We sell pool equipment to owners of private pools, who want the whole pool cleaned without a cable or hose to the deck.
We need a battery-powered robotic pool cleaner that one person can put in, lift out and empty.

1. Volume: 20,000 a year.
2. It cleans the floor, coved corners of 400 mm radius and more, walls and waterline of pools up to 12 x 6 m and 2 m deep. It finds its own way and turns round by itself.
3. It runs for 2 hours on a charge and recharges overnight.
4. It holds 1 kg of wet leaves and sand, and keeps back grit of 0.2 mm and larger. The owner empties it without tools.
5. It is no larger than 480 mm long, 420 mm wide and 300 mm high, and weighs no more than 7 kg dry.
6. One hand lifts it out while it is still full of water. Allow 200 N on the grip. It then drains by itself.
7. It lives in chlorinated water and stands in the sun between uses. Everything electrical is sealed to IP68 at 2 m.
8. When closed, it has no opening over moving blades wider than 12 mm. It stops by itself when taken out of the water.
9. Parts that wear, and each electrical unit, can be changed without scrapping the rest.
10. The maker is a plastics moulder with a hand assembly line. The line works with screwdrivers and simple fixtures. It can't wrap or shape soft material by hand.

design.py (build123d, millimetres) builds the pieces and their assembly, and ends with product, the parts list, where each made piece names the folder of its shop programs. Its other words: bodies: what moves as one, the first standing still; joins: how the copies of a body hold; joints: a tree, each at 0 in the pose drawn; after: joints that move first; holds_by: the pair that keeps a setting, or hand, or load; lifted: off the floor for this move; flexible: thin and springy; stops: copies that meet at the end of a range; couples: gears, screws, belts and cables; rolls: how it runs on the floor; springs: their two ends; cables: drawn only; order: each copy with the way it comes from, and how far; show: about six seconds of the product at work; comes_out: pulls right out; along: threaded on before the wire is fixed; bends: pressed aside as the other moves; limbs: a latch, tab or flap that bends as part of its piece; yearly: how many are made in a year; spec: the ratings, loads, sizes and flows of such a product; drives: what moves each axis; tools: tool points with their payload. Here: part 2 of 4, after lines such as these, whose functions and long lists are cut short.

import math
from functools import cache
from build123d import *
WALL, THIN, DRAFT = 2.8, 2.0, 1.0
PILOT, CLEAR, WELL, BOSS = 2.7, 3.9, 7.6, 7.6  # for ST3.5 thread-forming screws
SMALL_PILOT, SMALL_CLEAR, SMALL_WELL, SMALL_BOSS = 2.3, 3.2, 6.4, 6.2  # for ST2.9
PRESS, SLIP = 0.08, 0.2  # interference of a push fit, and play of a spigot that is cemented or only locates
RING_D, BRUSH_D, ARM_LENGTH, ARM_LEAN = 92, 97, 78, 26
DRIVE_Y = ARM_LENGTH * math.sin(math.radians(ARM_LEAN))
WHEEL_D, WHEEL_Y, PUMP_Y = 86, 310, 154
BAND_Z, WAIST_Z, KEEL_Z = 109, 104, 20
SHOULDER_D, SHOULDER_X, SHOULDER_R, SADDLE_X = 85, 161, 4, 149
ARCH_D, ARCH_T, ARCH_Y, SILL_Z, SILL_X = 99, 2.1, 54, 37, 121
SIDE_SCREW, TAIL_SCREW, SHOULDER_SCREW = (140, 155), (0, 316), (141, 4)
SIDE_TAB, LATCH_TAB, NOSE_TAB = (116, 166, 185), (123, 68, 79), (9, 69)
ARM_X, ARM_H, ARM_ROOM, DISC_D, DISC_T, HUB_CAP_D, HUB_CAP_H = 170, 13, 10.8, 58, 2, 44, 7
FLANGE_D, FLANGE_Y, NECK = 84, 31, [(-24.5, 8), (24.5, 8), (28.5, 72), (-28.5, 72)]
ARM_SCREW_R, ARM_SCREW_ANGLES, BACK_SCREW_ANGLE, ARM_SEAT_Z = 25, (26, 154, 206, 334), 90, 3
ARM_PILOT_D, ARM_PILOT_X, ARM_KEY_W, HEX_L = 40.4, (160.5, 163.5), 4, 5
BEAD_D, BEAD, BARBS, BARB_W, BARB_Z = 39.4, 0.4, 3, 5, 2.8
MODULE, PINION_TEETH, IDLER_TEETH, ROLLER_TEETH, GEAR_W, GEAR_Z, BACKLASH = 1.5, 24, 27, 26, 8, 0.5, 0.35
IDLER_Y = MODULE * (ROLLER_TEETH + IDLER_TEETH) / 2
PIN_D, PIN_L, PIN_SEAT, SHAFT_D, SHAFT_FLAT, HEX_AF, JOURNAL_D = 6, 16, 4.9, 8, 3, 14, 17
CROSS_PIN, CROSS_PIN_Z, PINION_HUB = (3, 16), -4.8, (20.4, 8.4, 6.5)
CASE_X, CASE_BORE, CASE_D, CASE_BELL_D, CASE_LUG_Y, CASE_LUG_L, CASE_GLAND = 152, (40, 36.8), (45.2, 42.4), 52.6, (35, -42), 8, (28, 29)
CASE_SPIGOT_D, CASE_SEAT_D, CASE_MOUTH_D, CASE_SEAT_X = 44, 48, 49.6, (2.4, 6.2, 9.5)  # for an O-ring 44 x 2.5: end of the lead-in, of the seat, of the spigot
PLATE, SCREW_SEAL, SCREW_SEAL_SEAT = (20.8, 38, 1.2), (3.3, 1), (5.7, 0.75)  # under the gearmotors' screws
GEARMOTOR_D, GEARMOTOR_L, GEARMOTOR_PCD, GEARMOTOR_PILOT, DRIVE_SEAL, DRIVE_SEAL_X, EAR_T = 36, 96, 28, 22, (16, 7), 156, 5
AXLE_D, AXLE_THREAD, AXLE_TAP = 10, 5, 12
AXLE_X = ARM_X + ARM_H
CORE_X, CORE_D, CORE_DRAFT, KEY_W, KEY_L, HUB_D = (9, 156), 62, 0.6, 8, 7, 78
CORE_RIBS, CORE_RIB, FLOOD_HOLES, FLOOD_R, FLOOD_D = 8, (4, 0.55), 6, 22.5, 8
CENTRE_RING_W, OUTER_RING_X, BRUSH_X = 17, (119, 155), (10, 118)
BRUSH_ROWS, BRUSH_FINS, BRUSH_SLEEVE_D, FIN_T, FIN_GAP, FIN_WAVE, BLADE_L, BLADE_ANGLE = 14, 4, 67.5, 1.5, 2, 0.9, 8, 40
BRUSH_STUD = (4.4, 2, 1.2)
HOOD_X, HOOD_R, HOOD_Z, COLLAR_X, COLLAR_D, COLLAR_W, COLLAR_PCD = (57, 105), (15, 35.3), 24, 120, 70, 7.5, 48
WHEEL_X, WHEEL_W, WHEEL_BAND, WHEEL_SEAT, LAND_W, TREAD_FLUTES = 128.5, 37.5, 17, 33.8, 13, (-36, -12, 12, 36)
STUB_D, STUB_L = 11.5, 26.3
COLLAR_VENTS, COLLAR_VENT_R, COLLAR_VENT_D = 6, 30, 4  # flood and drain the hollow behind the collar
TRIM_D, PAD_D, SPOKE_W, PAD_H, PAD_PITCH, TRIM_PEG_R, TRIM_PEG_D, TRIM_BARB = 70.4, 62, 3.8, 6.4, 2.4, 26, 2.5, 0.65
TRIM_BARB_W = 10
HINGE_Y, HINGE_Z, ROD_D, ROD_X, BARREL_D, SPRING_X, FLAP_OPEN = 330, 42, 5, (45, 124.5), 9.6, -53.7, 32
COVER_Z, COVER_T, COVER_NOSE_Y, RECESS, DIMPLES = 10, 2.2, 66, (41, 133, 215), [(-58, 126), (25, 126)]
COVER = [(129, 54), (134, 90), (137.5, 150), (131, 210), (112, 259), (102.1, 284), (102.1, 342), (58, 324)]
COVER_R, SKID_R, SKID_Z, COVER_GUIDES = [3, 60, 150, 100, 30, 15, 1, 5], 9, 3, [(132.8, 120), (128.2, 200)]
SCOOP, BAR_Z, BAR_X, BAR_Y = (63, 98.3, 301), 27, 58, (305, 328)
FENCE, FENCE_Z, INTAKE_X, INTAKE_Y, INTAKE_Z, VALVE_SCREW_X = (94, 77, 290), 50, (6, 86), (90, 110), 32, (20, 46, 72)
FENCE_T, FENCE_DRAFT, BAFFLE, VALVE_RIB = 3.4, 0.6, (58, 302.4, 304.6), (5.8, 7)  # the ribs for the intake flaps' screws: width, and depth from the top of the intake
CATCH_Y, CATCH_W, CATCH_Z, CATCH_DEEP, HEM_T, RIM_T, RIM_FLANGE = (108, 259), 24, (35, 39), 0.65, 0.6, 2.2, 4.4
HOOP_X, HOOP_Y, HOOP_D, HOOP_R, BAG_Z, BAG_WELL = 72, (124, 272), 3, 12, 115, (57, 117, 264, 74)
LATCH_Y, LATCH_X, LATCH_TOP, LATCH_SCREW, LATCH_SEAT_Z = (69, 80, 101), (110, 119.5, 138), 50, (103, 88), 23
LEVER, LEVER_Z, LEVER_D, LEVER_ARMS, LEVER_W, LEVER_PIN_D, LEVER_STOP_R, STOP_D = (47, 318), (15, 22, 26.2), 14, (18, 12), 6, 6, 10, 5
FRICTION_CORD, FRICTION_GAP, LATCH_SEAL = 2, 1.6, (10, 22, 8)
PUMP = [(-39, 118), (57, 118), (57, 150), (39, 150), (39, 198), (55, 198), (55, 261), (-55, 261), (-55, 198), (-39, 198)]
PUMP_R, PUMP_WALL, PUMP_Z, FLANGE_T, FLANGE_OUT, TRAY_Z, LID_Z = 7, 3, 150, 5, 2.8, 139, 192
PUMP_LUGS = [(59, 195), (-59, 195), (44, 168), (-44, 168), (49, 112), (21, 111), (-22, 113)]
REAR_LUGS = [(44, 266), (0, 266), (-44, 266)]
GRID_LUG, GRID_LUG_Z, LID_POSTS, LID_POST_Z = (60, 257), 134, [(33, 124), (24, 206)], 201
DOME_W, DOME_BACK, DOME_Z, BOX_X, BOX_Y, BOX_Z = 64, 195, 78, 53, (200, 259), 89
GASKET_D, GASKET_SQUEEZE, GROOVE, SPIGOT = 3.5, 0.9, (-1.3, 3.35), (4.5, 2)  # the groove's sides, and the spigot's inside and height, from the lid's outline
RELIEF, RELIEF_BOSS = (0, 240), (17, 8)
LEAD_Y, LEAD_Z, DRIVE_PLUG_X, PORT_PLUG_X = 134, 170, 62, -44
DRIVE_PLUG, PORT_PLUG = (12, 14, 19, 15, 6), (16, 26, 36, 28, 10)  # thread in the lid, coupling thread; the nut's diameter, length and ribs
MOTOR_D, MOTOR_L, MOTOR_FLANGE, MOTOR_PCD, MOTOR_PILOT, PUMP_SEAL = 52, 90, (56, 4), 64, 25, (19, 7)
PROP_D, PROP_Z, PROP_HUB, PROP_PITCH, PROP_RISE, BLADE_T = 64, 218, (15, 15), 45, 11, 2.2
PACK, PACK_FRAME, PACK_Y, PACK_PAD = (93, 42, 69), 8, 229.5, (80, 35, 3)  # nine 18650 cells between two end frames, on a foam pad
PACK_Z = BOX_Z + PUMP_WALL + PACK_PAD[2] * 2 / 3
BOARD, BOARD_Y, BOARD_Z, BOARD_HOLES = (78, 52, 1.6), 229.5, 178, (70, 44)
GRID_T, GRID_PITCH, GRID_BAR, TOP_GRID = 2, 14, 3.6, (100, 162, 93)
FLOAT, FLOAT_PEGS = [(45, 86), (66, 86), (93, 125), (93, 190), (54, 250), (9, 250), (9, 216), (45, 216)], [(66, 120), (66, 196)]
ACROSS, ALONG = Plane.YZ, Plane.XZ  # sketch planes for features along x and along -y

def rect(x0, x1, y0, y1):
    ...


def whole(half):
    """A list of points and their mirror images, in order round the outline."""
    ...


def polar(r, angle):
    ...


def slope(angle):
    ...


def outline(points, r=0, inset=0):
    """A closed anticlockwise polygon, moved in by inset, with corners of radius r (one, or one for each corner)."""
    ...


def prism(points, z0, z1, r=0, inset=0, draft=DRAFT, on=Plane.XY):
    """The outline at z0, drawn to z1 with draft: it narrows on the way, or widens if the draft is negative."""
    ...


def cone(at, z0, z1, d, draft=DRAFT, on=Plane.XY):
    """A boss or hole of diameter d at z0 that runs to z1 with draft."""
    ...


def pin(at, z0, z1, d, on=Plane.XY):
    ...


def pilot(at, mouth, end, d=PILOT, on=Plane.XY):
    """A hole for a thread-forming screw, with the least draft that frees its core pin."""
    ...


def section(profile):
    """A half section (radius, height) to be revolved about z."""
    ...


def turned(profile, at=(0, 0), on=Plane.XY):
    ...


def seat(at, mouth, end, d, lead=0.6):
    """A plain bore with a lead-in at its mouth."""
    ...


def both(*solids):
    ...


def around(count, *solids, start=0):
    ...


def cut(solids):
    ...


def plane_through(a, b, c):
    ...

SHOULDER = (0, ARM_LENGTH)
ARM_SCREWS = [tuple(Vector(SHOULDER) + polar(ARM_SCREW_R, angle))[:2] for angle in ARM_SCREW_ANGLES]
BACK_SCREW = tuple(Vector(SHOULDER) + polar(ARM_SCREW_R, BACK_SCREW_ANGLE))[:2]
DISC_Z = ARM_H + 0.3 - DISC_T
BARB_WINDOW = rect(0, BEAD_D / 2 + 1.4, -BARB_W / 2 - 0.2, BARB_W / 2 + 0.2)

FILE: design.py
def make_arm_cover():
    r, flange, disc, bead = SHOULDER_D / 2, FLANGE_D / 2, DISC_D / 2 + 0.2, BEAD_D / 2
    with BuildPart() as cover:
        revolve(section([(0, 0), (flange, 0), (flange - 0.1, 1.5), (flange - 3, 3.2), (33.5, 3.8), (31.5, 8), (25.5, 12), (HUB_CAP_D / 2, ARM_H), (0, ARM_H)]), Axis.Z)
        split(bisect_by=ALONG.offset(-FLANGE_Y))
        add(turned([(0, 0), (r - 0.2, 0), (r - 1.5, 4.5), (34.5, 11.3), (disc + 1.5, ARM_H), (0, ARM_H)], SHOULDER))
        with BuildPart():
            add(prism(NECK, 0, ARM_H - 0.4, draft=4))
            fillet(edges().group_by(Axis.Z)[-1].filter_by(lambda e: abs(e.center().X) > 1), 1.5)
        add(turned([(bead - 1.6, ARM_H - 1), (bead, ARM_H - 1), (bead, ARM_H + BARB_Z), (bead - 0.5, ARM_H + 4.5), (bead - 1.5, ARM_H + 4.5)]))
        barb = turned([(bead - 1, ARM_H + BARB_Z), (bead + BEAD, ARM_H + BARB_Z), (bead + BEAD - 0.05, ARM_H + BARB_Z + 0.3), (bead - 0.4, ARM_H + 4.4), (bead - 1, ARM_H + 4.4)])
        add(around(BARBS, barb & prism(rect(0, flange, -BARB_W / 2, BARB_W / 2), ARM_H + 2, ARM_H + 5)))
        cut(pin(SHOULDER, DISC_Z, ARM_H, 2 * disc))
        with BuildPart(mode=Mode.SUBTRACT):
            add([turned([(0, 0), (31.4, 0), (29.6, 7), (24.6, ARM_ROOM - 0.5), (0, ARM_ROOM - 0.5)]), prism(NECK, 0, DISC_Z - 1.7, inset=THIN, draft=4)])
            add(turned([(0, 0), (r - 2.3, 0), (r - 3.4, 3.6), (33.4, DISC_Z - THIN), (0, DISC_Z - THIN)], SHOULDER))
            cut([cone(at, 0, ARM_H, SMALL_WELL + 2.8, -DRAFT) for at in ARM_SCREWS])
            cut([cone(SHOULDER, GEAR_Z + 2.6, ARM_H, 8.4, -DRAFT), cone((0, IDLER_Y), GEAR_Z + GEAR_W + 0.3, ARM_H, PIN_D + 4, -DRAFT), cone((0, 0), GEAR_Z + HEX_L + 0.3, ARM_H, AXLE_D + 5.6, -DRAFT)])
        cut([cone(at, ARM_SEAT_Z, ARM_H, SMALL_WELL, -DRAFT) for at in ARM_SCREWS] + [seat((0, IDLER_Y), GEAR_Z + GEAR_W + 0.3, PIN_L - PIN_SEAT + 0.2, PIN_D + 0.1), seat((0, 0), GEAR_Z + HEX_L + 0.3, ARM_H, AXLE_D + 0.1)])
        cut([pin(at, 0, ARM_H, SMALL_CLEAR) for at in ARM_SCREWS] + [cone(SHOULDER, DISC_Z, 0, 3.3)])
        window = prism(BARB_WINDOW, ARM_H, 0, draft=-DRAFT) - cone((0, 0), ARM_H, 0, BEAD_D, 2)
        cut(around(BARBS, window))  # through which the mould forms the barbs
        drains = [tuple(Vector(SHOULDER) + polar(35.5, 90 + 28 * k))[:2] for k in range(-4, 5)] + [polar(27.5, 270 + 32 * k) for k in range(-3, 4)]
        cut([turned([(0, 0), (1.1, 0), (1.1, 9.4), (1.7, 9.8), (1.8, ARM_H), (0, ARM_H)], at) for at in drains])
    return cover.part


def make_arm_back():
    r, flange, deep = SHOULDER_D / 2, FLANGE_D / 2, ARM_X - SHOULDER_X - 0.1
    with BuildPart() as back:
        revolve(section([(0, 0), (flange, 0), (flange - 0.1, -5), (flange - 2, -5), (flange - 2.1, -THIN), (0, -THIN)]), Axis.Z)
        add(turned([(29.6, 0), (31.1, 0), (30.7, 1.6), (29.7, 1.6)]).split(ALONG.offset(-12)))
        split(bisect_by=ALONG.offset(-FLANGE_Y))
        add([turned([(0, 0), (r - 0.1, 0), (r - 0.3, -deep), (r - 2.3, -deep), (r - 2.5, -THIN), (0, -THIN)], SHOULDER), prism(NECK, 0, -THIN, draft=0)])
        add([cone((0, 0), -THIN, CORE_X[1] + THIN + 0.4 - ARM_X, JOURNAL_D + 5), pin((0, IDLER_Y), 0, GEAR_Z - 0.2, PIN_D + 5)])
        pilot_r, tip, arch_r = ARM_PILOT_D / 2 - 0.1, ARM_PILOT_X[0] - ARM_X, ARCH_D / 2
        add(turned([(pilot_r - 2.1, -1), (pilot_r + 0.06, -1), (pilot_r - 0.03, tip + 0.7), (pilot_r - 0.7, tip), (pilot_r - 1.9, tip)], SHOULDER))  # enters the drive case's collar
        add(prism(rect(-ARM_KEY_W / 2, ARM_KEY_W / 2, ARM_LENGTH - pilot_r - 2.3, ARM_LENGTH - pilot_r + 1), -1, tip + 0.7, draft=0.6))  # and is clocked by this key
        add(turned([(r - 4.3, 0), (r - 2.6, 0), (r - 3.2, 1.6), (r - 4.2, 1.6)], SHOULDER).split(ALONG.offset(-ARM_LENGTH - 16), Keep.BOTTOM))  # guides the cover
        add(turned([(arch_r - 0.1, -1), (arch_r + ARCH_T + 0.1, -1), (arch_r + ARCH_T, -deep), (arch_r, -deep)]) & pin(SHOULDER, 0, -deep, SHOULDER_D - 2.6))  # carries on the frame's arch, and shuts the shoulder
        cut([cone((0, 0), -deep - 4, 1, JOURNAL_D + 0.5, -0.5), pin(SHOULDER, -3, 1, PINION_HUB[0] + 1)])
        cut([*(pin(at, -3, 1, SMALL_CLEAR) for at in (*ARM_SCREWS, BACK_SCREW)), turned([(r / 2, -5), (HUB_D / 2 + 1, -5), (HUB_D / 2 + 1.2, -deep), (r / 2, -deep)])])
        add(cone((0, IDLER_Y), -THIN, -PIN_SEAT - 1.3, PIN_D + 5))
        cut(seat((0, IDLER_Y), GEAR_Z - 0.2, -PIN_SEAT, PIN_D + 0.1, 0.4))
    return back.part


def make_disc():
    with BuildPart() as disc:
        revolve(section([(3.5, 0), (DISC_D / 2, 0), (DISC_D / 2, DISC_T - 0.4), (DISC_D / 2 - 0.4, DISC_T), (5.05, DISC_T), (3.5, 0.95)]), Axis.Z)
    return disc.part


def make_hub_cap():
    r, lip, top = HUB_CAP_D / 2, BEAD_D / 2 + 0.04, HUB_CAP_H
    with BuildPart() as cap:
        revolve(section([(lip + BEAD, 0), (r, 0), (r - 0.1, top - 0.8), (r - 0.9, top), (0, top), (0, top - THIN), (lip + BEAD - 0.1, top - THIN), (lip + BEAD, BARB_Z + 0.04), (lip, BARB_Z + 0.04 - BEAD), (lip + 0.05, 1.9)]), Axis.Z)
        with PolarLocations(15.5, 6, 20):
            add(turned([(0, top - 0.4), (1.6, top - 0.3), (2.8, top + 0.05), (0, top + 0.05)]), mode=Mode.SUBTRACT)
    return cap.part


def gear_face(teeth, turn=0):
    """Involute teeth of 20 degrees; one points along y."""
    pitch = MODULE * teeth / 2
    base, tip, root = pitch * math.cos(math.radians(20)), pitch + MODULE, pitch - 1.25 * MODULE

    def half(r):
        pressure = math.acos(min(base / r, 1))
        return math.degrees((math.pi * MODULE - BACKLASH) / (4 * pitch) + slope(20) - math.radians(20) - math.tan(pressure) + pressure)

    edges = []
    for k in range(teeth):
        at, low = 90 + turn + 360 * k / teeth, max(base, root + 0.3)
        up, down = ([polar(r, at + side * half(r)) for r in (low, pitch, tip)] for side in (-1, 1))
        foot, next_foot = polar(root, at + half(low) + 0.6), polar(root, at + 360 / teeth - half(low) - 0.6)
        edges += [Edge.make_three_point_arc(*up), Edge.make_line(up[2], down[2]), Edge.make_three_point_arc(*down[::-1]), Edge.make_line(down[0], foot),
                  Edge.make_line(foot, next_foot), Edge.make_line(next_foot, polar(low, at + 360 / teeth - half(low)))]
    return Face(Wire(edges))


def gear_dish(teeth, hub_d, web=2.2):
    """What is cored out of a gear between its hub and its rim."""
    rim = MODULE * (teeth / 2 - 1.25) - 2.2
    return turned([(hub_d / 2, web), (rim - 0.2, web), (rim, GEAR_W), (max(hub_d / 2 - 0.15, 0), GEAR_W)])


def flatted(z0, z1, play=0.0, draft=0):
    """A shaft of 8 mm with a flat, or the hole for one."""
    return cone((0, 0), z0, z1, SHAFT_D + play, draft).split(Plane((SHAFT_FLAT + play / 2, 0, z0), z_dir=(1, 0, slope(draft))), Keep.BOTTOM)


def hexagon(af):
    return [polar(af / math.sqrt(3), 60 * k) for k in range(6)]


def make_pinion():
    """Slides onto the gearmotor's shaft; a pocket across its hub takes the cross pin."""
    (long, wide, high), (pin_d, pin_l) = PINION_HUB, CROSS_PIN
    with BuildPart() as gear:
        extrude(gear_face(PINION_TEETH, 180 / PINION_TEETH), GEAR_W, (0, 0, 1))
        cut(gear_dish(PINION_TEETH, 0))
        add([cone((0, 0), 0, -high, SHAFT_D + 5, 0.6), prism(rect(-long / 2, long / 2, -wide / 2, wide / 2), 0, -high, wide / 2 - 0.3, draft=0.6)])
        cut([pin((0, 0), -high, GEAR_W, SHAFT_D + 0.1), prism(rect(-pin_l / 2 - 0.2, pin_l / 2 + 0.2, -pin_d / 2 - 0.03, pin_d / 2 + 0.03), CROSS_PIN_Z + pin_d / 2, -high, draft=-0.6)])
    return gear.part


def make_idler():
    with BuildPart() as gear:
        extrude(gear_face(IDLER_TEETH), GEAR_W, (0, 0, 1))
        cut([gear_dish(IDLER_TEETH, PIN_D + 5), pin((0, 0), 0, GEAR_W, PIN_D + 0.25)])
    return gear.part


def make_roller_gear():
    with BuildPart() as gear:
        extrude(gear_face(ROLLER_TEETH), GEAR_W, (0, 0, 1))
        cut([gear_dish(ROLLER_TEETH, HEX_AF + 6), pin((0, 0), HEX_L, GEAR_W, HEX_AF + 7), prism(hexagon(HEX_AF - PRESS / 2), 0, GEAR_W, draft=0.5)])
    return gear.part


# Drive unit: two gearmotors back to back in a sealed case, built about the drive's axis
CASE_BOSSES = [polar(ARM_SCREW_R, angle - ARM_LEAN) for angle in (*ARM_SCREW_ANGLES, BACK_SCREW_ANGLE)]
GEARMOTOR_SCREWS = [polar(GEARMOTOR_PCD / 2, 90 * k - ARM_LEAN) for k in range(4)]
CASE_LUGS = [(y, 0) for y in CASE_LUG_Y]  # far enough out for a driver to pass the ear and the bosses
CASE_EAR = (SHOULDER_SCREW[0], SHOULDER_SCREW[1] - DRIVE_Y)
CASE_FACE = CASE_X + 4


@cache
def drive_case():
    """What both halves share: the tube, its end wall with the seal's seat, the collar and the bosses for the arm, and the ear."""
    seal_d, seal_w = DRIVE_SEAL
    with BuildPart() as case:
        add(turned([(CASE_BORE[0] / 2, 0), (CASE_BELL_D / 2, 0), (CASE_BELL_D / 2, 2.6), (CASE_D[0] / 2, 3.2), (CASE_D[1] / 2, CASE_X - 1), (ARM_SCREW_R, CASE_X), (ARM_SCREW_R - 0.1, CASE_FACE),
                    (seal_d / 2 + 2.2, CASE_FACE), (seal_d / 2 + 2.1, DRIVE_SEAL_X + seal_w + 0.4), (seal_d / 2 + 0.4, DRIVE_SEAL_X + seal_w + 0.4), (seal_d / 2, DRIVE_SEAL_X + seal_w - 0.3), (seal_d / 2, DRIVE_SEAL_X),
                    (5.5, DRIVE_SEAL_X), (5.5, CASE_X + 2.2), (GEARMOTOR_PILOT / 2 + 0.1, CASE_X + 2.2), (GEARMOTOR_PILOT / 2 + 0.1, CASE_X), (CASE_BORE[1] / 2, CASE_X)], on=ACROSS))
        add([cone(at, CASE_X, ARM_X - THIN, SMALL_BOSS + 1, on=ACROSS) for at in CASE_BOSSES])
        r, (notch, mouth) = ARM_PILOT_D / 2, ARM_PILOT_X
        collar = turned([(r - 0.06, CASE_FACE - 1), (r + 2.4, CASE_FACE - 1), (r + 2.3, mouth), (r + 0.6, mouth), (r + 0.02, mouth - 0.6)], on=ACROSS)
        add(collar - prism(strip((0, 0), polar(2 * r, 270 - ARM_LEAN), ARM_KEY_W), notch, mouth + 1, draft=-DRAFT, on=ACROSS))
        cut([pin(at, CASE_FACE - SCREW_SEAL_SEAT[1], CASE_FACE, SCREW_SEAL_SEAT[0], ACROSS) for at in GEARMOTOR_SCREWS])
        x, y = CASE_EAR
        add(prism(rect(x - 10, x + 6, y - 6, -CASE_D[1] / 2 + 1), -EAR_T / 2, EAR_T / 2, [5, 5, 0, 0], draft=0))
        cut([*(pilot(at, ARM_X - THIN, CASE_X + 3, SMALL_PILOT, ACROSS) for at in CASE_BOSSES), *(pin(at, CASE_X - 1, CASE_FACE, 3.3, ACROSS) for at in GEARMOTOR_SCREWS), pin(CASE_EAR, -5, 5, CLEAR)])
    return case.part


def case_lugs(bore):
    """Each lug stands on a web that runs out along the tube."""
    webs = [[(0, y), (CASE_LUG_L, y), (CASE_LUG_L + abs(y) - CASE_D[0] / 2, foot), (0, foot)] for y in CASE_LUG_Y for foot in [math.copysign(CASE_D[0] / 2 - 1, y)]]
    lugs = [pin(at, 0, CASE_LUG_L, 8, ACROSS) + prism(web[::1 if at[0] < 0 else -1], -1.5, 1.5, draft=0) for at, web in zip(CASE_LUGS, webs)]
    return [lug - pilot(at, 0, CASE_LUG_L, bore, ACROSS) - pin(at, CASE_LUG_L, CASE_LUG_L + 20, WELL, ACROSS) for lug, at in zip(lugs, CASE_LUGS)]


def make_drive_case_right(tapped=True):
    (x, top), r, (lead, ring_end, end) = CASE_GLAND, CASE_SPIGOT_D / 2, CASE_SEAT_X
    with BuildPart() as case:
        add(drive_case())
        add([*case_lugs(CLEAR), cone((x, 0), top, CASE_BORE[0] / 2 - 2, 17.5, -DRAFT) - cone((0, 0), 0, CASE_X, CASE_BORE[0] + 2, 0.6, ACROSS)])
        add(turned([(r, 1), (CASE_BELL_D / 2, 1), (CASE_BELL_D / 2, ring_end + 1.4), (r + 2.2, end + 2), (r, end + 3.5)], on=ACROSS))
        cut(turned([(0, 0), (CASE_MOUTH_D / 2, 0), (CASE_SEAT_D / 2, lead), (CASE_SEAT_D / 2, ring_end), (r + 0.15, ring_end), (r + 0.1, end + 0.2), (0, end + 0.2)], on=ACROSS))  # an 18 degree lead-in, wider than the O-ring
        cut(pin((x, 0), 0, top, 12) if tapped else cone((x, 0), top, 0, 10.4))  # M12x1.5 for a cable gland
    return case.part


def make_drive_case_left():
    r, (lead, _, end) = CASE_SPIGOT_D / 2, CASE_SEAT_X
    with BuildPart() as case:
        add(drive_case())
        add([*case_lugs(PILOT), turned([(CASE_BORE[0] / 2, 0), (CASE_BORE[0] / 2 + 0.1, -end), (r - 0.5, -end), (r, 1.4 - end), (r + 0.05, -lead), (CASE_SEAT_D / 2 - 0.15, -lead), (CASE_SEAT_D / 2 - 0.1, 0)], on=ACROSS)])
        mirror(about=Plane.YZ, mode=Mode.REPLACE)
    return case.part

PLATE_HOLES, PLATE_HOLE_D = [polar(GEARMOTOR_PCD / 2, 90 * k) for k in range(4)], 3.3


def make_plate():
    """Spreads the pull of the gearmotor's screws over the case's end wall, so that the plastic doesn't creep, and squeezes an O-ring round each."""
    bore, outside, thick = PLATE
    with BuildPart() as plate:
        with BuildSketch():
            Circle(outside / 2)
            Circle(bore / 2, mode=Mode.SUBTRACT)
            with Locations(PLATE_HOLES):
                Circle(PLATE_HOLE_D / 2, mode=Mode.SUBTRACT)
        extrude(amount=thick)
    return plate.part


# Roller: pieces are built along z, measured from the robot's centre plane
def core_r(x):
    return CORE_D / 2 + (x - CORE_X[0]) * slope(CORE_DRAFT)


def make_roller_core():
    (x0, x1), bush = CORE_X, AXLE_D / 2 + 0.15
    with BuildPart() as core:
        revolve(section([(bush + 0.5, x0), (core_r(x0) - 0.8, x0), (core_r(x0 + 1), x0 + 1), (core_r(x1), x1), (core_r(x1) - 2.2, x1), (core_r(x0) - 2.2, x0 + 2.2),
                         (bush + 2.5, x0 + 2.2), (bush + 2.2, x0 + 16), (bush + 0.15, x0 + 16), (bush, x0 + 0.6)]), Axis.Z)
        (wide, high), start = CORE_RIB, x0 + 2  # ribs that key the brush and the foam ring
        sleeve = turned([(core_r(start) - 1, start), (core_r(start) - 0.2, start), (core_r(start + 4) + high, start + 4), (core_r(x1) + high, x1), (core_r(x1) - 1, x1)])
        add(around(CORE_RIBS, sleeve & prism(rect(0, CORE_D, -wide / 2, wide / 2), x1, x0, draft=0.6), start=180 / CORE_RIBS))
        cut(around(4, prism(rect(CORE_D / 2 - 4, CORE_D / 2 + 4, -KEY_W / 2, KEY_W / 2), x1 - KEY_L, x1 + 1, draft=-DRAFT)))
    return core.part


def make_roller_hub():
    x, r, bush, gear = CORE_X[1], core_r(CORE_X[1]), AXLE_D / 2 + 0.15, ARM_X + GEAR_Z
    with BuildPart() as hub:
        revolve(section([(bush + 0.3, x - 8), (bush + 2.4, x - 8), (bush + 2.6, x), (r - 4.3, x), (r - 4.1, x - 10), (r - 3, x - 10), (r - 2.27, x - 9), (r - 2.17, x), (HUB_D / 2, x), (HUB_D / 2 - 0.15, x + 7),
                         (HUB_D / 2 - 1.9, x + 7), (HUB_D / 2 - 2.1, x + THIN), (JOURNAL_D / 2 + 0.1, x + THIN), (JOURNAL_D / 2 - 0.05, gear - 0.1), (bush + 0.04, gear - 0.1)]), Axis.Z)
        add(prism(hexagon(HEX_AF), gear - 0.1, gear + HEX_L, draft=0.5) - cone((0, 0), gear - 0.1, gear + HEX_L, 2 * bush + 0.08, 0.55))
        add(around(4, prism(rect(r - 3, r - 0.5, -KEY_W / 2 + 0.1, KEY_W / 2 - 0.1), x, x - KEY_L + 0.5)))
        cut(around(FLOOD_HOLES, pin((FLOOD_R, 0), x - 1, x + THIN + 1, FLOOD_D)))  # let the air out of the roller
    return hub.part


def make_centre_hub():
    half, r, bush = CORE_X[0] - 0.3, CORE_D / 2, AXLE_D / 2 + 0.15
    with BuildPart() as hub:
        revolve(section([(bush, -half), (r + 0.2, -half), (r, half), (r - 1.8, half), (r - 2, THIN - half), (bush + 2.4, THIN - half), (bush + 2.2, half), (bush + 0.2, half)]), Axis.Z)
    return hub.part


CENTRE_BORE, OUTER_BORE = CORE_D - 0.5, CORE_D + 2  # each about 0.5 under its seat


def foam_ring(bore, width):
    with BuildPart() as foam:
        with BuildSketch():
            Circle(RING_D / 2)
            Circle(bore / 2, mode=Mode.SUBTRACT)
        extrude(amount=width)
    return foam.part


def make_outer_ring():
    return foam_ring(OUTER_BORE, OUTER_RING_X[1] - OUTER_RING_X[0])


def make_centre_ring():
    return foam_ring(CENTRE_BORE, CENTRE_RING_W)


def make_brush():
    (x0, x1), root, tip = BRUSH_X, BRUSH_SLEEVE_D / 2 - 1.2, BRUSH_D / 2
    pitch = (x1 - x0) / BRUSH_FINS
    row = []
    for k in range(BRUSH_FINS):
        a, b, wave = x0 + k * pitch + (FIN_GAP + FIN_T) / 2, x0 + (k + 1) * pitch - (FIN_GAP + FIN_T) / 2, FIN_WAVE * (-1) ** k
        fin = SlotArc(Edge.make_three_point_arc((-wave, a), (wave, (a + b) / 2), (-wave, b)), FIN_T).face()
        row.append(Solid.extrude(ACROSS.offset(root) * fin, (tip - root, 0, 0)))
        for side in (1, -1):
            blade = prism(rect(-FIN_T / 2, FIN_T / 2, -BLADE_L / 2, BLADE_L / 2), root, tip - 0.2, draft=0, on=ACROSS).rotate(Axis.X, side * BLADE_ANGLE)
            row.append(blade.translate((0, 0, (a + b) / 2 + side * pitch / 4.4)).rotate(Axis.Z, 180 / BRUSH_ROWS))
    with BuildPart() as brush:
        revolve(section([(core_r(x0) - 0.3, x0), (BRUSH_SLEEVE_D / 2, x0), (BRUSH_SLEEVE_D / 2, x1), (core_r(x1) - 0.3, x1)]), Axis.Z)
        add(around(BRUSH_ROWS, *row))
        (d, hole, high), r = BRUSH_STUD, BRUSH_SLEEVE_D / 2
        studs = [cone((0, x0 + (k + 0.5) * pitch), root + 0.4, r + high, d, on=ACROSS) - cone((0, x0 + (k + 0.5) * pitch), r + high, r + 0.2, hole, on=ACROSS) for k in range(BRUSH_FINS)]
        add([stud.rotate(Axis.Z, 180 / BRUSH_ROWS) for stud in studs])
    return brush.part


def make_axle():
    """Ties the arms together; M5 in both ends."""
    with BuildPart() as axle:
        Cylinder(AXLE_D / 2, 2 * AXLE_X)
        chamfer(axle.edges().filter_by(GeomType.CIRCLE), 0.5)
        tap_r, core, deep = AXLE_THREAD / 2, 2.1, AXLE_TAP + 3
        for way in (1, -1):
            cut(turned([(r, way * (AXLE_X - z)) for r, z in ((0, 0), (tap_r, 0), (tap_r, AXLE_TAP), (core, AXLE_TAP), (core, deep), (0, deep + core * slope(20)))]))
    return axle.part


# Rear wheels, built along z from their inner faces
def stub_d(z):
    return STUB_D + 2 * (STUB_L - z) * slope(0.5)


COLLAR_HOLES = [polar(COLLAR_PCD / 2, angle) for angle in (60, 180, 300)]
TRIM_PEGS = [polar(TRIM_PEG_R, 90 + 120 * k) for k in range(3)]
PAD_WEB = 1.5


def make_collar():
    r, face, end = COLLAR_D / 2, WHEEL_X - COLLAR_X, WHEEL_X - COLLAR_X + STUB_L
    with BuildPart() as collar:
        revolve(section([(r - 2, 0), (r, 0), (r - 0.15, COLLAR_W - 0.8), (r - 0.9, COLLAR_W), (9.5, COLLAR_W), (9, face + 0.2), (stub_d(0) / 2, face + 0.2), (STUB_D / 2, end - 0.4), (STUB_D / 2 - 0.4, end),
                         (1.78, end), (1.65, end - 13), (3, end - 13), (3.6, COLLAR_W - 2.2), (r - 2.15, COLLAR_W - 2.2)]), Axis.Z)
        cut([pin(at, 0, COLLAR_W, CLEAR) for at in COLLAR_HOLES])
        cut(around(COLLAR_VENTS, pin((0, COLLAR_VENT_R), 0, COLLAR_W, COLLAR_VENT_D)))
    return collar.part


def make_wheel():
    r, seat, hub, tread = WHEEL_D / 2, TRIM_D / 2 + 0.15, STUB_L - 0.3, WHEEL_D / 2 - 1.6
    groove = [(seat, WHEEL_SEAT), (seat + TRIM_BARB, WHEEL_SEAT + 0.7), (seat + TRIM_BARB, WHEEL_SEAT + PAD_WEB - 0.1), (seat, WHEEL_SEAT + PAD_WEB + TRIM_BARB - 0.1)]  # for the trim's barbs
    with BuildPart() as wheel:
        revolve(section([(0, 0), (r, 0), (r - 0.2, WHEEL_BAND), (tread, WHEEL_BAND), (tread - 0.5, WHEEL_W - 4), (tread - 1.8, WHEEL_W - 1.2), (tread - 4, WHEEL_W), (0, WHEEL_W)]), Axis.Z)
        cut([cone(polar(tread + 1.2, 90 + 120 * k + 60 + angle), WHEEL_BAND + 1, WHEEL_W, 5.4, -2) for k in range(3) for angle in TREAD_FLUTES])
        land = turned([(seat, WHEEL_BAND - 1), (r - 0.3, WHEEL_BAND - 1), (r - 0.5, WHEEL_W - 2.5), (r - 1.6, WHEEL_W), (r - 3.5, WHEEL_W + 1), (seat, WHEEL_W + 1)])
        add(around(3, land & prism(rect(-LAND_W / 2, LAND_W / 2, 0, r + 5), WHEEL_BAND - 2, WHEEL_W + 2)))
        with BuildPart(mode=Mode.SUBTRACT):
            revolve(section([(stub_d(0) / 2 + 2.5, 0), (r - 2.3, 0), (r - 2.5, WHEEL_BAND - 2.5), (tread - 3.4, WHEEL_BAND - 1.5), (tread - 3.9, WHEEL_SEAT - 2.2), (10.6, WHEEL_SEAT - 2.2),
                             (10.4, hub - 2.2), (stub_d(0) / 2 + 2.8, hub - 2.2)]), Axis.Z)
            add(around(3, prism(rect(2.2 - LAND_W / 2, LAND_W / 2 - 2.2, seat + 1.5, r - 2.5), WHEEL_BAND - 3, WHEEL_W - 1.4, 1, draft=0.6)))
            cut([cone(at, WHEEL_SEAT - 7, WHEEL_SEAT, 6, -DRAFT) for at in TRIM_PEGS])
        cut(turned([(0, 0), (stub_d(0) / 2 + 2.6, 0), (stub_d(0) / 2 + 2.6, 0.5), (stub_d(0) / 2 + 0.15, 0.5), (STUB_D / 2 + 0.15, hub), (8.2, hub), (8.4, WHEEL_SEAT), *groove, (seat + 0.05, WHEEL_W + 2), (0, WHEEL_W + 2)]))
        cut([pin(at, WHEEL_SEAT - 8, WHEEL_SEAT, TRIM_PEG_D) for at in TRIM_PEGS])
    return wheel.part


def pad_face(inset=0.0):
    """One of the three fields between the trim's spokes; it lies about -y."""
    with BuildSketch() as field:
        Circle(PAD_D / 2 - inset)
        apex = (SPOKE_W / 2 + 0.2 + inset) / math.sin(math.radians(60))
        Polygon((0, -apex), tuple(Vector(0, -apex) + polar(60, 210))[:2], (0, -70), tuple(Vector(0, -apex) + polar(60, 330))[:2], align=None, mode=Mode.INTERSECT)
        fillet(field.vertices(), 3.5 - inset)
    return field.face()


def make_wheel_pads():
    with BuildPart() as pads:
        add(pin((0, 0), 0, PAD_WEB, PAD_D + 2.6))
        with BuildPart():
            extrude(pad_face(), PAD_H, (0, 0, 1), taper=DRAFT)
            with BuildSketch(Plane.XY.offset(PAD_H)):
                add(pad_face(1.4))
                with GridLocations(PAD_PITCH, 0, 21, 1):
                    Rectangle(PAD_PITCH / 2, 2 * PAD_D, mode=Mode.INTERSECT)
            extrude(amount=-0.7, mode=Mode.SUBTRACT)
            add(around(3, solid())[1:])
        cut(around(3, Solid.extrude_taper(pad_face(1.6), (0, 0, PAD_H - THIN), DRAFT)))
        cut([pin(at, 0, PAD_WEB, TRIM_PEG_D + 0.3) for at in TRIM_PEGS])
    return pads.part


def make_wheel_trim():
    r, top = TRIM_D / 2, PAD_H - 1
    with BuildPart() as trim:
        revolve(section([(0, PAD_WEB), (PAD_D / 2 + 1.55, PAD_WEB), (PAD_D / 2 + 1.6, 0), (r - 0.1, 0), (r, PAD_WEB), (r - 0.1, top - 1), (r - 1.1, top), (0, top)]), Axis.Z)
        cut(around(3, Solid.extrude_taper(pad_face(-0.2), (0, 0, top + 1), DRAFT)))
        barb = turned([(r - 1, 0.2), (r - 0.2, 0.2), (r + TRIM_BARB, PAD_WEB - 0.3), (r + TRIM_BARB + 0.02, PAD_WEB), (r - 1, PAD_WEB)])
        add(around(3, barb & prism(rect(-TRIM_BARB_W / 2, TRIM_BARB_W / 2, -TRIM_D, 0), PAD_WEB, 0)))
        peg = (TRIM_PEG_D - SLIP) / 2
        add([turned([(0, -5), (peg - 0.3, -5), (peg, -2.8), (peg, 0), (peg + 0.08, PAD_WEB), (0, PAD_WEB)], at) for at in TRIM_PEGS])
    return trim.part


# Bottom cover, filter, latches and levers
def fence_plan(inset=0.0):
    return dict(points=rect(-FENCE[0], FENCE[0], *FENCE[1:]), r=14, inset=inset)


def fence_inset(z):
    """How far the fence's outer face has leant in at that height."""
    return (z - COVER_Z - COVER_T + 1) * slope(FENCE_DRAFT)


HOOP_SOCKETS = [(side * HOOP_X, y) for y in HOOP_Y for side in (1, -1)]
LEVER_LEDGE = LEVER[0] - LEVER_ARMS[1] - 1.6
COVER_NOSE = plane_through((1, COVER_NOSE_Y, COVER_Z), (0, COVER_NOSE_Y, COVER_Z), (0, ARCH_Y, COVER_Z + 13))
SCOOP_PLAN, NOTCH_PLAN = rect(*SCOOP, BAR_Y[1] + 45), rect(LEVER_LEDGE - 5, LEVER[0] + 9, LEVER[1] - 14, BAR_Y[1] + 45)
LATCH_WELL = rect(LATCH_X[1] - LATCH_SEAL[0] + 2, LATCH_X[2] + 5, LATCH_Y[1] - 0.5, LATCH_Y[2] + 0.5)
HEM_Z = CATCH_Z[1] + CATCH_DEEP + HEM_T + 0.1
EAR_LID = rect(BAR_X - 0.9, 88, COVER[-1][1] - 3.1, HINGE_Y + 4.6)


def catch_grooves():
    """Two grooves in a side of the fence, for the barbs of the filter's rim; their roofs slope at 45 degrees."""
    (low, tip), x = CATCH_Z, FENCE[0] - fence_inset(CATCH_Z[1]) - CATCH_DEEP - 0.05
    return [prism([(x, low), (x + 2, low), (x + 2, tip + 2), (x, tip)], -y - CATCH_W / 2 - 1, -y + CATCH_W / 2 + 1, draft=0, on=ALONG) for y in CATCH_Y]


def intake(inset=0.0):
    """The tunnel that leads the water from behind the roller to a valve."""
    x0, x1 = INTAKE_X
    if inset:
        return prism(rect(x0, x1, COVER_Z + 0.2, INTAKE_Z + 0.4), -ARCH_Y + 2, -INTAKE_Y[1] - 5 + inset, 3, inset, 0.6, ALONG)
    return prism(rect(x0, x1, ARCH_Y + 1.5, INTAKE_Y[1] + 5), INTAKE_Z, COVER_Z + 1, 3, draft=-0.6)


def make_cover():
    floor, plan, radii, nose, scoop, notch = COVER_Z + COVER_T, whole(COVER), COVER_R + COVER_R[::-1], COVER_NOSE, SCOOP_PLAN, NOTCH_PLAN
    s1, (rx, ry0, ry1), (lx, ly) = SCOOP[1], RECESS, LEVER
    with BuildPart() as cover:
        add(prism(plan, KEEL_Z, COVER_Z, radii, draft=8))
        add(prism(rect(-SILL_X + 0.5, SILL_X - 0.5, ARCH_Y, ARCH_Y + 12), KEEL_Z, SILL_Z - 0.2))
        split(bisect_by=nose)
        with BuildPart(mode=Mode.SUBTRACT):
            add([prism(plan, KEEL_Z, floor, radii, COVER_T, 8), prism(rect(-SILL_X - 2, SILL_X + 2, ARCH_Y + 2.6, ARCH_Y + 20), KEEL_Z, SILL_Z, draft=-DRAFT)])
            split(bisect_by=nose.offset(COVER_T))
            cut(prism(rect(-rx, rx, ry0, ry1), COVER_Z, floor + 1.2, 12, -2.5, 30))
        add([*both(intake().split(nose.offset(0.5))), prism(z0=floor - 1, z1=FENCE_Z, **fence_plan(), draft=FENCE_DRAFT) - prism(z0=floor - 1, z1=FENCE_Z, **fence_plan(FENCE_T), draft=-FENCE_DRAFT)])
        limit = prism(plan, COVER_Z + 0.5, KEEL_Z + 10, radii, 1.6, 0.6)
        add(both(prism(scoop, COVER_Z + 1, HOOD_Z - 0.3, 5, -2.4, 1.5) & limit, prism(notch, COVER_Z + 1, LEVER_Z[1] + 2.3, 4, -1.8) & limit))
        bx, by0, by1 = BAFFLE  # keeps water from entering past the levers, unfiltered
        add([prism(rect(-bx, bx, by0, by1), floor - 1, BAR_Z + WALL, draft=0.6), *both(prism(rect(bx - 1.9, bx - 0.1, by0 + 1, BAR_Y[1]), floor - 1, BAR_Z - 0.2, draft=0.6) & limit)])
        add(both(prism(LATCH_WELL, floor - 1, KEEL_Z - 0.2, inset=-2) & limit))  # a wall round each latch
        cut(both(prism(LATCH_WELL, floor, KEEL_Z, draft=-DRAFT), *catch_grooves()))
        add([cone(at, floor - 1, floor + 18, HOOP_D + 4) for at in HOOP_SOCKETS] + [cone(at, floor - 1, LATCH_SEAT_Z, SMALL_BOSS + 0.4) for at in whole([LATCH_SCREW])])
        add(both(*(prism(rect(x - 9, x, y - 0.9, y + 0.9), floor - 1, KEEL_Z + 5) for x, y in COVER_GUIDES)))
        (wide, deep), y, end = VALVE_RIB, INTAKE_Y[0] - 4, INTAKE_Y[1] + 5  # ribs under the intakes' roofs take the flaps' screws; leaves slide past on their ramps
        ramp = prism([(y - 16, INTAKE_Z), (y - 3, INTAKE_Z - deep + 0.3), (end, INTAKE_Z - deep), (end, INTAKE_Z)], *INTAKE_X, draft=0, on=ACROSS)
        ribs = [ramp & prism(rect(x - wide / 2, x + wide / 2, INTAKE_Z - deep - 1, INTAKE_Z + 1), -end - 1, 16 - y, draft=0.6, on=ALONG) for x in VALVE_SCREW_X]
        cut(both(intake(COVER_T) - ribs, prism(rect(INTAKE_X[0] + 4, INTAKE_X[1] - 4, *INTAKE_Y), INTAKE_Z - deep - 0.5, INTAKE_Z + 1, 2, draft=0)))
        cut([pilot(at, INTAKE_Z, INTAKE_Z - 5.5, 1.65) for at in INTAKE_SCREWS])
        cut([prism(rect(-rx, rx, ry0, ry1), COVER_Z, COVER_Z + 1.2, 12, draft=30), *both(prism(scoop, COVER_Z - 1, HOOD_Z - 2.5, 5, draft=1.5), prism(notch, COVER_Z - 1, LEVER_Z[1] + 0.1, 4))])
        cut(both(prism(rect(LEVER_LEDGE, lx + 8.4, ly - 13.4, BAR_Y[1] + 30), LEVER_Z[1], BAR_Z, [2, 3, 0, 0], draft=0), prism(rect(LATCH_X[1] - 4, LATCH_X[2] + 5, LATCH_Y[1] - 0.5, LATCH_Y[2] + 0.5), COVER_Z - 1, KEEL_Z + 1, 1, draft=-DRAFT)))
        cut([pin(at, floor + 2, floor + 19, HOOP_D - PRESS / 2) for at in HOOP_SOCKETS] + [pilot(at, LATCH_SEAT_Z, floor, SMALL_PILOT) for at in whole([LATCH_SCREW])])
        x, y = EAR_LID[0]  # a lid, on a raised length of the rim, shuts the hollow ear of the flap's hinge
        riser = prism(plan, KEEL_Z, COVER_Z + 0.5, radii, 0.5, 8) + prism(plan, KEEL_Z - 0.5, HOOD_Z - 1, radii, 0.2, -0.6)
        add(both(prism(EAR_LID, HOOD_Z - 2.5, HOOD_Z - 0.3, [0, 0, 0, 2], draft=0), riser & prism(rect(x, SCOOP[0] - 0.2, y, HINGE_Y), HOOD_Z - 2.5, floor - 1, draft=-0.6)))
        tail = COVER[-2][1] - 3
        skid = prism([(SCOOP[2], COVER_Z + 1), (tail - SKID_R, SKID_Z), (tail, SKID_Z), (tail, COVER_Z + 2)], s1 - 5, s1 + 8, [0, 12, SKID_R - 2, 0], draft=0, on=ACROSS)
        add(both(skid & prism(rect(s1 + 0.1, s1 + 2.3, SCOOP[2] - 1, tail - 0.1), COVER_Z + 2, 0)))
        add(prism(rect(COVER[2][0] - 1.6, COVER[2][0] - 0.2, COVER[2][1] - 5, COVER[2][1] + 5), KEEL_Z, KEEL_Z - 2.2))  # a flat for the gate
        cut([cone(at, COVER_Z, COVER_Z + 0.8, 6, 30) for at in DIMPLES])
    return cover.part


VALVE, VALVE_HOLE_D = (INTAKE_X[1] - INTAKE_X[0] - 3, INTAKE_Y[1] - INTAKE_Y[0] + 11, 1), 2.6
VALVE_HOLES = [(x - sum(INTAKE_X) / 2, 4.6 - VALVE[1] / 2) for x in VALVE_SCREW_X]
INTAKE_SCREWS, INTAKE_WASHER = whole([(x, INTAKE_Y[0] - 4) for x in VALVE_SCREW_X]), (2.7, 6, 0.5)


def make_valve():
    """A rubber flap that the inflow lifts, and that keeps the dirt in when the pump stops."""
    with BuildPart() as valve:
        with BuildSketch():
            RectangleRounded(*VALVE[:2], 2)
            with Locations(VALVE_HOLES):
                Circle(VALVE_HOLE_D / 2, mode=Mode.SUBTRACT)
        extrude(amount=VALVE[2])
    return valve.part


HOOP_FOOT, HOOP_TOP, HOOP_HALF = COVER_Z + 4.2, BAG_Z - HEM_T - HOOP_D / 2, (HOOP_Y[1] - HOOP_Y[0]) / 2


def make_hoop():
    """Holds up one wing of the filter bag."""
    with BuildPart() as hoop:
        with BuildLine(Plane.XZ) as path:
            FilletPolyline((-HOOP_HALF, HOOP_FOOT), (-HOOP_HALF, HOOP_TOP), (HOOP_HALF, HOOP_TOP), (HOOP_HALF, HOOP_FOOT), radius=HOOP_R)
        with BuildSketch(Plane((-HOOP_HALF, 0, HOOP_FOOT))):
            Circle(HOOP_D / 2)
        sweep(path=path.line)
    return hoop.part


def make_filter_rim():
    """A stiff ring of T section that the bag is sewn to. It holds the hem on the fence all round, stands on the intakes, and snaps into the fence near the corners;
    two tabs pull it off with some 35 N each."""
    (low, top), inside = CATCH_Z, fence_inset(CATCH_Z[1]) - HEM_T
    x = FENCE[0] - inside
    with BuildPart() as rim:
        add([prism(z0=top, z1=z, **fence_plan(inside - RIM_T), draft=0.6) for z in (FENCE_Z, INTAKE_Z)])
        add(prism(z0=top, z1=top - RIM_T, **fence_plan(inside - RIM_T - RIM_FLANGE)))
        add(both(prism(rect(x + 1, x + 14, sum(CATCH_Y) / 2 - 50, sum(CATCH_Y) / 2 - 20), top, top - RIM_T, [0, 5, 5, 0])))
        cut([prism(z0=top, z1=z, **fence_plan(inside), draft=-lean) for z, lean in ((FENCE_Z, 0.55), (INTAKE_Z, 3))])
        barb = [(x + 1, low + 0.2), (x + 1, HEM_Z), (x + 0.1, HEM_Z), (x - HEM_T - CATCH_DEEP, top), (x - HEM_T - CATCH_DEEP + 0.05, top - 0.7), (x + 0.1, low + 0.2)]
        add(both(*(prism(barb, -y - CATCH_W / 2, -y + CATCH_W / 2, draft=0, on=ALONG) for y in CATCH_Y)))
    return rim.part


LATCH_T, LATCH_TAB_T, LATCH_BARB, LATCH_PLAY, LATCH_ROOT_Z, LATCH_TURN = 2, 3, 1.6, 0.35, LATCH_TOP - 5, 5.2


@cache
def make_latch_right():
    """A spring of U section: its barb rests on a tab of the frame until the pad is pressed in."""
    (y0, y1, y2), (x0, x1, x2), tab = LATCH_Y, LATCH_X, KEEL_Z + WALL + LATCH_PLAY
    r = (x1 + LATCH_T - x0) / 2
    with BuildPart() as latch:
        add(prism([(x0 - 0.5, COVER_Z - 1), (x1 + LATCH_T + 0.4, COVER_Z - 1), (x1 + LATCH_T, LATCH_TOP), (x0, LATCH_TOP)], -y0, -y2, [0, 0, r - 0.1, r - 0.1], draft=0, on=ALONG))
        add([prism(rect(LATCH_SCREW[0] - 5, x0 + 1, y1, y2 - 5), LATCH_SEAT_Z, LATCH_SEAT_Z + LATCH_TAB_T, [3, 0, 0, 3], draft=0),
             prism([(x1 + 1, COVER_Z - 1), (x2 - 3, COVER_Z - 1), (x2, COVER_Z + 2), (x2 - 0.15, KEEL_Z - 1), (x2 - 2, KEEL_Z - 1), (x2 - 2.2, COVER_Z + 3), (x2 - 3.7, COVER_Z + 1.5), (x1 + 1, COVER_Z + 1.5)], -y1, -y2, draft=0, on=ALONG),
             prism([(x1 + 1, tab), (LATCH_TAB[0] + LATCH_BARB, tab), (LATCH_TAB[0] + LATCH_BARB, tab + 0.8), (x1 + 1, tab + 8)], -y0, -y1 + 1.5, draft=0, on=ALONG)])
        inner = [(x0 - 5, 0), (x1 + 0.5, 0), (x1, LATCH_TOP - LATCH_T), (x0 + LATCH_T, LATCH_TOP - LATCH_T), (x0 + LATCH_T - 0.4, LATCH_SEAT_Z), (x0 - 5, LATCH_SEAT_Z)]
        cut([prism(inner, -y0 + 1, -y2 - 1, [0, 0, r - 2.1, r - 2.1, 0, 0], draft=0, on=ALONG), prism(rect(x0, x2, y0 - 2, y1), KEEL_Z + 0.3, 0, draft=-DRAFT), pin(LATCH_SCREW, 0, LATCH_TOP, SMALL_CLEAR)])
        add(prism(rect(x0 - 20, x2 + 5, y0, y2), COVER_Z - 1, LATCH_TOP + 1, draft=0.6), mode=Mode.INTERSECT)
    return latch.part


def make_latch_left():
    with BuildPart() as latch:
        add(make_latch_right().mirror(Plane.YZ))
    return latch.part


@cache
def make_lever_right():
    """The long arm reaches under a ledge of the cover; the short one runs between two stops."""
    (z0, z1, z2), half = LEVER_Z, LEVER_W / 2
    with BuildPart() as lever:
        add([cone((0, 0), z0, z2, LEVER_D), prism(rect(-LEVER_ARMS[0], 0, -half + 0.8, half - 0.8), z0, z1 - 0.25, [1.5, 0, 0, 1.5]), prism(rect(-half - 0.1, half + 0.1, -LEVER_ARMS[1], 0), z0, z2 - 0.6, [2.5, 2.5, 0, 0], draft=0.6)])
        cut([cone((0, 0), z0, z0 + 3.8, 9.6), pin((0, 0), z0, z2, LEVER_PIN_D + 0.3), cone((0, 2.8 - LEVER_ARMS[1]), z2, z0 + 2, 2.6)])
        cut(cone((0, 0), z2, BAR_Z - FRICTION_GAP, LEVER_PIN_D + 2 * FRICTION_CORD + 1))  # seat of the friction ring
    return lever.part


def make_lever_left():
    with BuildPart() as lever:
        add(make_lever_right().mirror(Plane.YZ))
    return lever.part


# Pump unit
ALL_LUGS = PUMP_LUGS + REAR_LUGS
MOTOR_SCREWS = [tuple(Vector(0, PUMP_Y) + polar(MOTOR_PCD / 2, 45 + 90 * k))[:2] for k in range(4)]
BOARD_SCREWS = [(sx * BOARD_HOLES[0] / 2, BOARD_Y + sy * BOARD_HOLES[1] / 2) for sx in (1, -1) for sy in (1, -1)]
DOME_PAD, PACK_RIBS = (0, PUMP_Y - 11), (PACK_Y - 11.7, PACK_Y + 11.7)
MOTOR_FACE, GROOVE_Z = LID_Z - PUMP_WALL, PUMP_Z - GASKET_D + GASKET_SQUEEZE


def towards(lug, inset=1.5):
    """The point of the housing's rim that lies nearest to a lug, a little inside it."""
    rim = outline(PUMP, PUMP_R, inset)
    return tuple(rim.closest_points(Vector(lug))[0])[:2]


def strip(a, b, width):
    side = Vector(0, 0, 1).cross(Vector(b) - Vector(a)).normalized() * width / 2
    return [tuple(p)[:2] for p in (Vector(a) - side, Vector(b) - side, Vector(b) + side, Vector(a) + side)]


def dome_plan(inset=0.0):
    r = DOME_W / 2
    return dict(points=rect(-r, r, PUMP_Y - r, DOME_BACK), r=[r - 0.3, r - 0.3, 9, 9], inset=inset)


def box_plan(inset=0.0):
    return dict(points=rect(-BOX_X, BOX_X, *BOX_Y), r=6, inset=inset)


def pack_plan(play):
    return rect(-PACK[0] / 2 - play, PACK[0] / 2 + play, PACK_Y - PACK[1] / 2 - play, PACK_Y + PACK[1] / 2 + play)


def make_pump_housing():
    """The wells for motor and pack hang from a tray, whose upright wall stiffens the flange under the gasket all round."""
    under, rib_z, (spigot_in, spigot_h) = PUMP_Z - FLANGE_T, TRAY_Z - 3, SPIGOT
    with BuildPart() as housing:
        with BuildPart():
            add(prism(z0=under + 2, z1=DOME_Z, **dome_plan()))
            fillet(edges().group_by(Axis.Z)[0], 6)
        with BuildPart():
            add(prism(z0=under + 2, z1=BOX_Z, **box_plan()))
            fillet(edges().group_by(Axis.Z)[0], 4)
        add([prism(PUMP, PUMP_Z, under, PUMP_R, -FLANGE_OUT), prism(PUMP, under, TRAY_Z - 1.5, PUMP_R, 1.3) - prism(PUMP, TRAY_Z, TRAY_Z - 2, PUMP_R, 2.9, -DRAFT)])
        add([*(cone(at, PUMP_Z, GRID_LUG_Z, BOSS + 0.4) for at in whole([GRID_LUG])), *(prism(strip(at, towards(at, 3), 2.6), PUMP_Z, TRAY_Z) for at in whole([GRID_LUG]))])
        add([prism(rect(-1, 1, DOME_BACK - 2, BOX_Y[0] + 2.5), TRAY_Z + 1, BOX_Z + 1, draft=0.5), turned([(0, DOME_Z + 1), (0, DOME_Z - 0.6), (6.4, DOME_Z - 0.6), (6.5, DOME_Z + 1)], DOME_PAD)])
        tray = prism(PUMP, under, rib_z - 1, PUMP_R, 1.3)
        for at in ALL_LUGS:  # each lug is a U: two ribs run from it to the nearer well
            aim, short = ((0, PUMP_Y + 8), 22) if at[1] < DOME_BACK else (towards(at, 8), 0)
            way = (Vector(aim) - Vector(at)).normalized()
            starts = [Vector(at) + Vector(0, 0, 1).cross(way) * side for side in (4.6, -4.6)]
            add([cone(at, PUMP_Z, rib_z, 11.6), prism(strip(at, Vector(at) + way * 14, 11.2), PUMP_Z, under)])
            add([prism(strip(start, start + way * (math.dist(at, aim) - short), 1.7), under + 1, rib_z + 0.5, draft=0.6) for start in starts])
            cut([cone(at, under, rib_z, WELL - 0.4, -DRAFT), pin(at, under - 1, PUMP_Z, CLEAR), prism(strip(at, Vector(at) + way * 8, WELL - 0.8), under, rib_z, draft=-DRAFT) - tray])
        cut(prism(PUMP, GROOVE_Z, PUMP_Z, PUMP_R, GROOVE[0], 0))
        add(prism(PUMP, GROOVE_Z, PUMP_Z + spigot_h, PUMP_R, GROOVE[1], 3))  # the groove's inner wall rises into the lid, and locates it
        cut(prism(PUMP, PUMP_Z + spigot_h, TRAY_Z + PUMP_WALL, PUMP_R, spigot_in))
        with BuildPart(mode=Mode.SUBTRACT):
            add(prism(z0=PUMP_Z + 1, z1=DOME_Z + 2.8, **dome_plan(2.7)))
            fillet(edges().group_by(Axis.Z)[0], 3.2)
        with BuildPart(mode=Mode.SUBTRACT):  # less the ribs round the pack's lower frame
            add(prism(z0=PUMP_Z + 1, z1=BOX_Z + PUMP_WALL, **box_plan(2.7)))
            top = PACK_Z + PACK_FRAME
            ribs = [rect(x - 0.8, x + 0.8, *BOX_Y) for x in (-37, -12, 12, 37)] + [rect(-BOX_X, BOX_X, y - 0.8, y + 0.8) for y in PACK_RIBS]
            cut([prism(rib, top, BOX_Z, draft=-0.6) - prism(pack_plan(0.3), BOX_Z, top, draft=-DRAFT) for rib in ribs])
        cut([pilot(at, GRID_LUG_Z, PUMP_Z - PUMP_WALL) for at in whole([GRID_LUG])])
    return housing.part


def make_gasket():
    """A round cord in the shape of the groove, of 50 Shore A."""
    path = outline(PUMP, PUMP_R, sum(GROOVE) / 2)
    with BuildPart() as gasket:
        with BuildSketch(Plane(path @ 0, z_dir=path % 0)):
            Circle(GASKET_D / 2)
        sweep(path=path)
    return gasket.part

def make_pump_lid(tapped=True):
    axis, (seal_d, seal_w), lead, pack_top = (0, PUMP_Y), PUMP_SEAL, (LEAD_Y, LEAD_Z), PACK_Z + PACK[2]
    with BuildPart() as lid:
        add(prism(PUMP, PUMP_Z, LID_Z, PUMP_R))
        fillet(lid.edges().group_by(Axis.Z)[-1], 2)
        add([prism(PUMP, PUMP_Z, PUMP_Z + PUMP_WALL, PUMP_R, -FLANGE_OUT), *(cone(at, PUMP_Z, PUMP_Z + 14, BOSS + 0.6) for at in ALL_LUGS), *(prism(strip(at, towards(at), 2.6), PUMP_Z, PUMP_Z + 13) for at in ALL_LUGS)])
        add([cone(axis, LID_Z - 1, LID_Z + 1.4 + seal_w, seal_d + 5.4), cone(axis, LID_Z - 1, LID_Z + 1.5, MOTOR_PILOT + 4), *(cone(at, LID_Z - 2, LID_POST_Z, BOSS + 0.4) for at in whole(LID_POSTS))])
        add([cone(at, LID_Z - 2, LID_POST_Z - 0.3, BOSS + 0.4) for at in MOTOR_SCREWS])  # blind: the motor is screwed on from the dry side
        add([cone(lead, DRIVE_PLUG_X, DRIVE_PLUG_X - 7, 18, -DRAFT, ACROSS), cone(lead, PORT_PLUG_X, PORT_PLUG_X + 7, 22.5, -DRAFT, ACROSS)])
        with BuildPart(mode=Mode.SUBTRACT):
            add(prism(PUMP, PUMP_Z, MOTOR_FACE, PUMP_R, PUMP_WALL + 0.2))
            cut([*(cone(at, BOARD_Z + BOARD[2], LID_Z, SMALL_BOSS, -DRAFT) for at in BOARD_SCREWS), cone(RELIEF, LID_Z - RELIEF_BOSS[1], LID_Z, RELIEF_BOSS[0], -DRAFT)])
            x, low = BOARD[0] / 2 + 2, pack_top - PACK_FRAME + 1  # a cradle at each end of the pack holds its upper frame down and sideways
            ribs = [rect(x, x + 1.5, BOX_Y[0] - 4, BOX_Y[1] + 1), *(rect(x + 1, BOX_X + 1, y - 0.75, y + 0.75) for y in PACK_RIBS)]
            cut(both(*(prism(rib, low, LID_Z, draft=-0.6) - prism(pack_plan(0.3), pack_top, low, draft=-5) for rib in ribs)))
        cut(turned([(0, MOTOR_FACE - 1), (MOTOR_PILOT / 2 + 0.1, MOTOR_FACE - 1), (MOTOR_PILOT / 2 + 0.1, MOTOR_FACE + 2), (5.5, MOTOR_FACE + 2), (5.5, LID_Z + 1), (seal_d / 2, LID_Z + 1), (seal_d / 2, LID_Z + 0.8 + seal_w), (seal_d / 2 + 0.5, LID_Z + 1.5 + seal_w), (0, LID_Z + 1.5 + seal_w)], axis))
        cut([*(pilot(at, PUMP_Z, PUMP_Z + 15) for at in ALL_LUGS), *(pilot(at, LID_POST_Z, LID_Z - 0.8) for at in whole(LID_POSTS)),
             *(pilot(at, BOARD_Z, MOTOR_FACE - 0.5, SMALL_PILOT) for at in BOARD_SCREWS), *(pilot(at, MOTOR_FACE, LID_POST_Z - 2.3) for at in MOTOR_SCREWS)])
        for x, deep, d in ((DRIVE_PLUG_X, -12, DRIVE_PLUG[0]), (PORT_PLUG_X, 12, PORT_PLUG[0])):  # M12x1.5 and M16x1.5
            cut(pin(lead, x, x + deep, d, ACROSS) if tapped else cone(lead, x, x + deep, d - 1.6, on=ACROSS))
        cut(pin(RELIEF, LID_Z, BOARD_Z, 12) if tapped else cone(RELIEF, LID_Z, BOARD_Z, 10.4))  # M12x1.5
    return lid.part


def sector(r0, r1, a0, a1):
    ends = [[polar(r, a) for a in (a0, (a0 + a1) / 2, a1)] for r in (r0, r1)]
    return Face(Wire([Edge.make_three_point_arc(*ends[1]), Edge.make_line(ends[1][2], ends[0][2]), Edge.make_three_point_arc(*ends[0][::-1]), Edge.make_line(ends[0][0], ends[1][0])]))


BLADE_TURN, BLADE_WIDE, BLADE_Z = 360 * PROP_RISE / PROP_PITCH, 360 * BLADE_T / PROP_PITCH, (PROP_HUB[1] - PROP_RISE) / 2


def helicoid(r0, r1, a0, a1, z0, rise):
    """A sector that climbs along the propeller's pitch."""
    return Pos(Z=z0) * Solid.extrude_linear_with_rotation(sector(r0, r1, a0, a1), (0, 0, 0), (0, 0, rise), 360 * rise / PROP_PITCH)


def make_propeller():
    """Left-handed, so that its drag tightens the screw that holds it on."""
    d, high = PROP_HUB
    with BuildPart() as propeller:
        add(cone((0, 0), 0, high, d, 0.9))
        blade = helicoid(d / 2 - 1, PROP_D / 2, -BLADE_WIDE / 2, BLADE_WIDE / 2, BLADE_Z, PROP_RISE)
        add(around(3, (blade & Solid.extrude(sector(1, PROP_D, 0, BLADE_TURN), (0, 0, high))).mirror(Plane.XZ)))
        cut(flatted(0, high, 0.06, -0.7))
    return propeller.part


def make_board():
    with BuildPart() as board:
        with BuildSketch():
            RectangleRounded(*BOARD[:2], 2)
            with GridLocations(*BOARD_HOLES, 2, 2):
                Circle(SMALL_CLEAR / 2, mode=Mode.SUBTRACT)
        extrude(amount=BOARD[2])
    return board.part


# Grids: the rear and side ones stop the bag as it billows, the top one keeps it and large debris from the propeller. And the floats
def meshed(plan, pitch, centre, counts, solid_at, bar=GRID_BAR):
    """A plate with a field of rectangular holes, less those near its screws; plan gives its face, moved in by an inset."""
    with BuildSketch() as holes:
        with Locations(centre), GridLocations(*pitch, *counts):
            Rectangle(pitch[0] - bar, pitch[1] - bar)
        add(plan(bar), mode=Mode.INTERSECT)
    kept = [f for f in holes.faces() if f.area > 20 and all(f.distance_to(Vector(at)) > r for at, r in solid_at)]
    return plan(0) - kept


def top_grid_plan(inset):
    a, y, b = TOP_GRID
    oval, apron = Wire([Edge.make_ellipse(a - inset, b - inset)]), outline(rect(-41, 41, y - b - 15, y - b + 21), 5, inset)
    return Pos(Y=y) * Face(oval) + Face(apron)


def make_top_grid():
    with BuildPart() as grid:
        solid_at = [((0, PUMP_Y), 17), *((at, 5) for at in whole(LID_POSTS)), *((at, 3.5) for at in whole(FLOAT_PEGS))]
        extrude(meshed(top_grid_plan, (GRID_PITCH, GRID_PITCH), (0, PUMP_Y), (15, 15), solid_at), GRID_T, (0, 0, 1))
        cut([pin((0, PUMP_Y), 0, GRID_T, 28), *(pin(at, 0, GRID_T, CLEAR) for at in whole(LID_POSTS))])
        add([cone(at, GRID_T, GRID_T + 8, 4) for at in whole(FLOAT_PEGS)])
    return grid.part
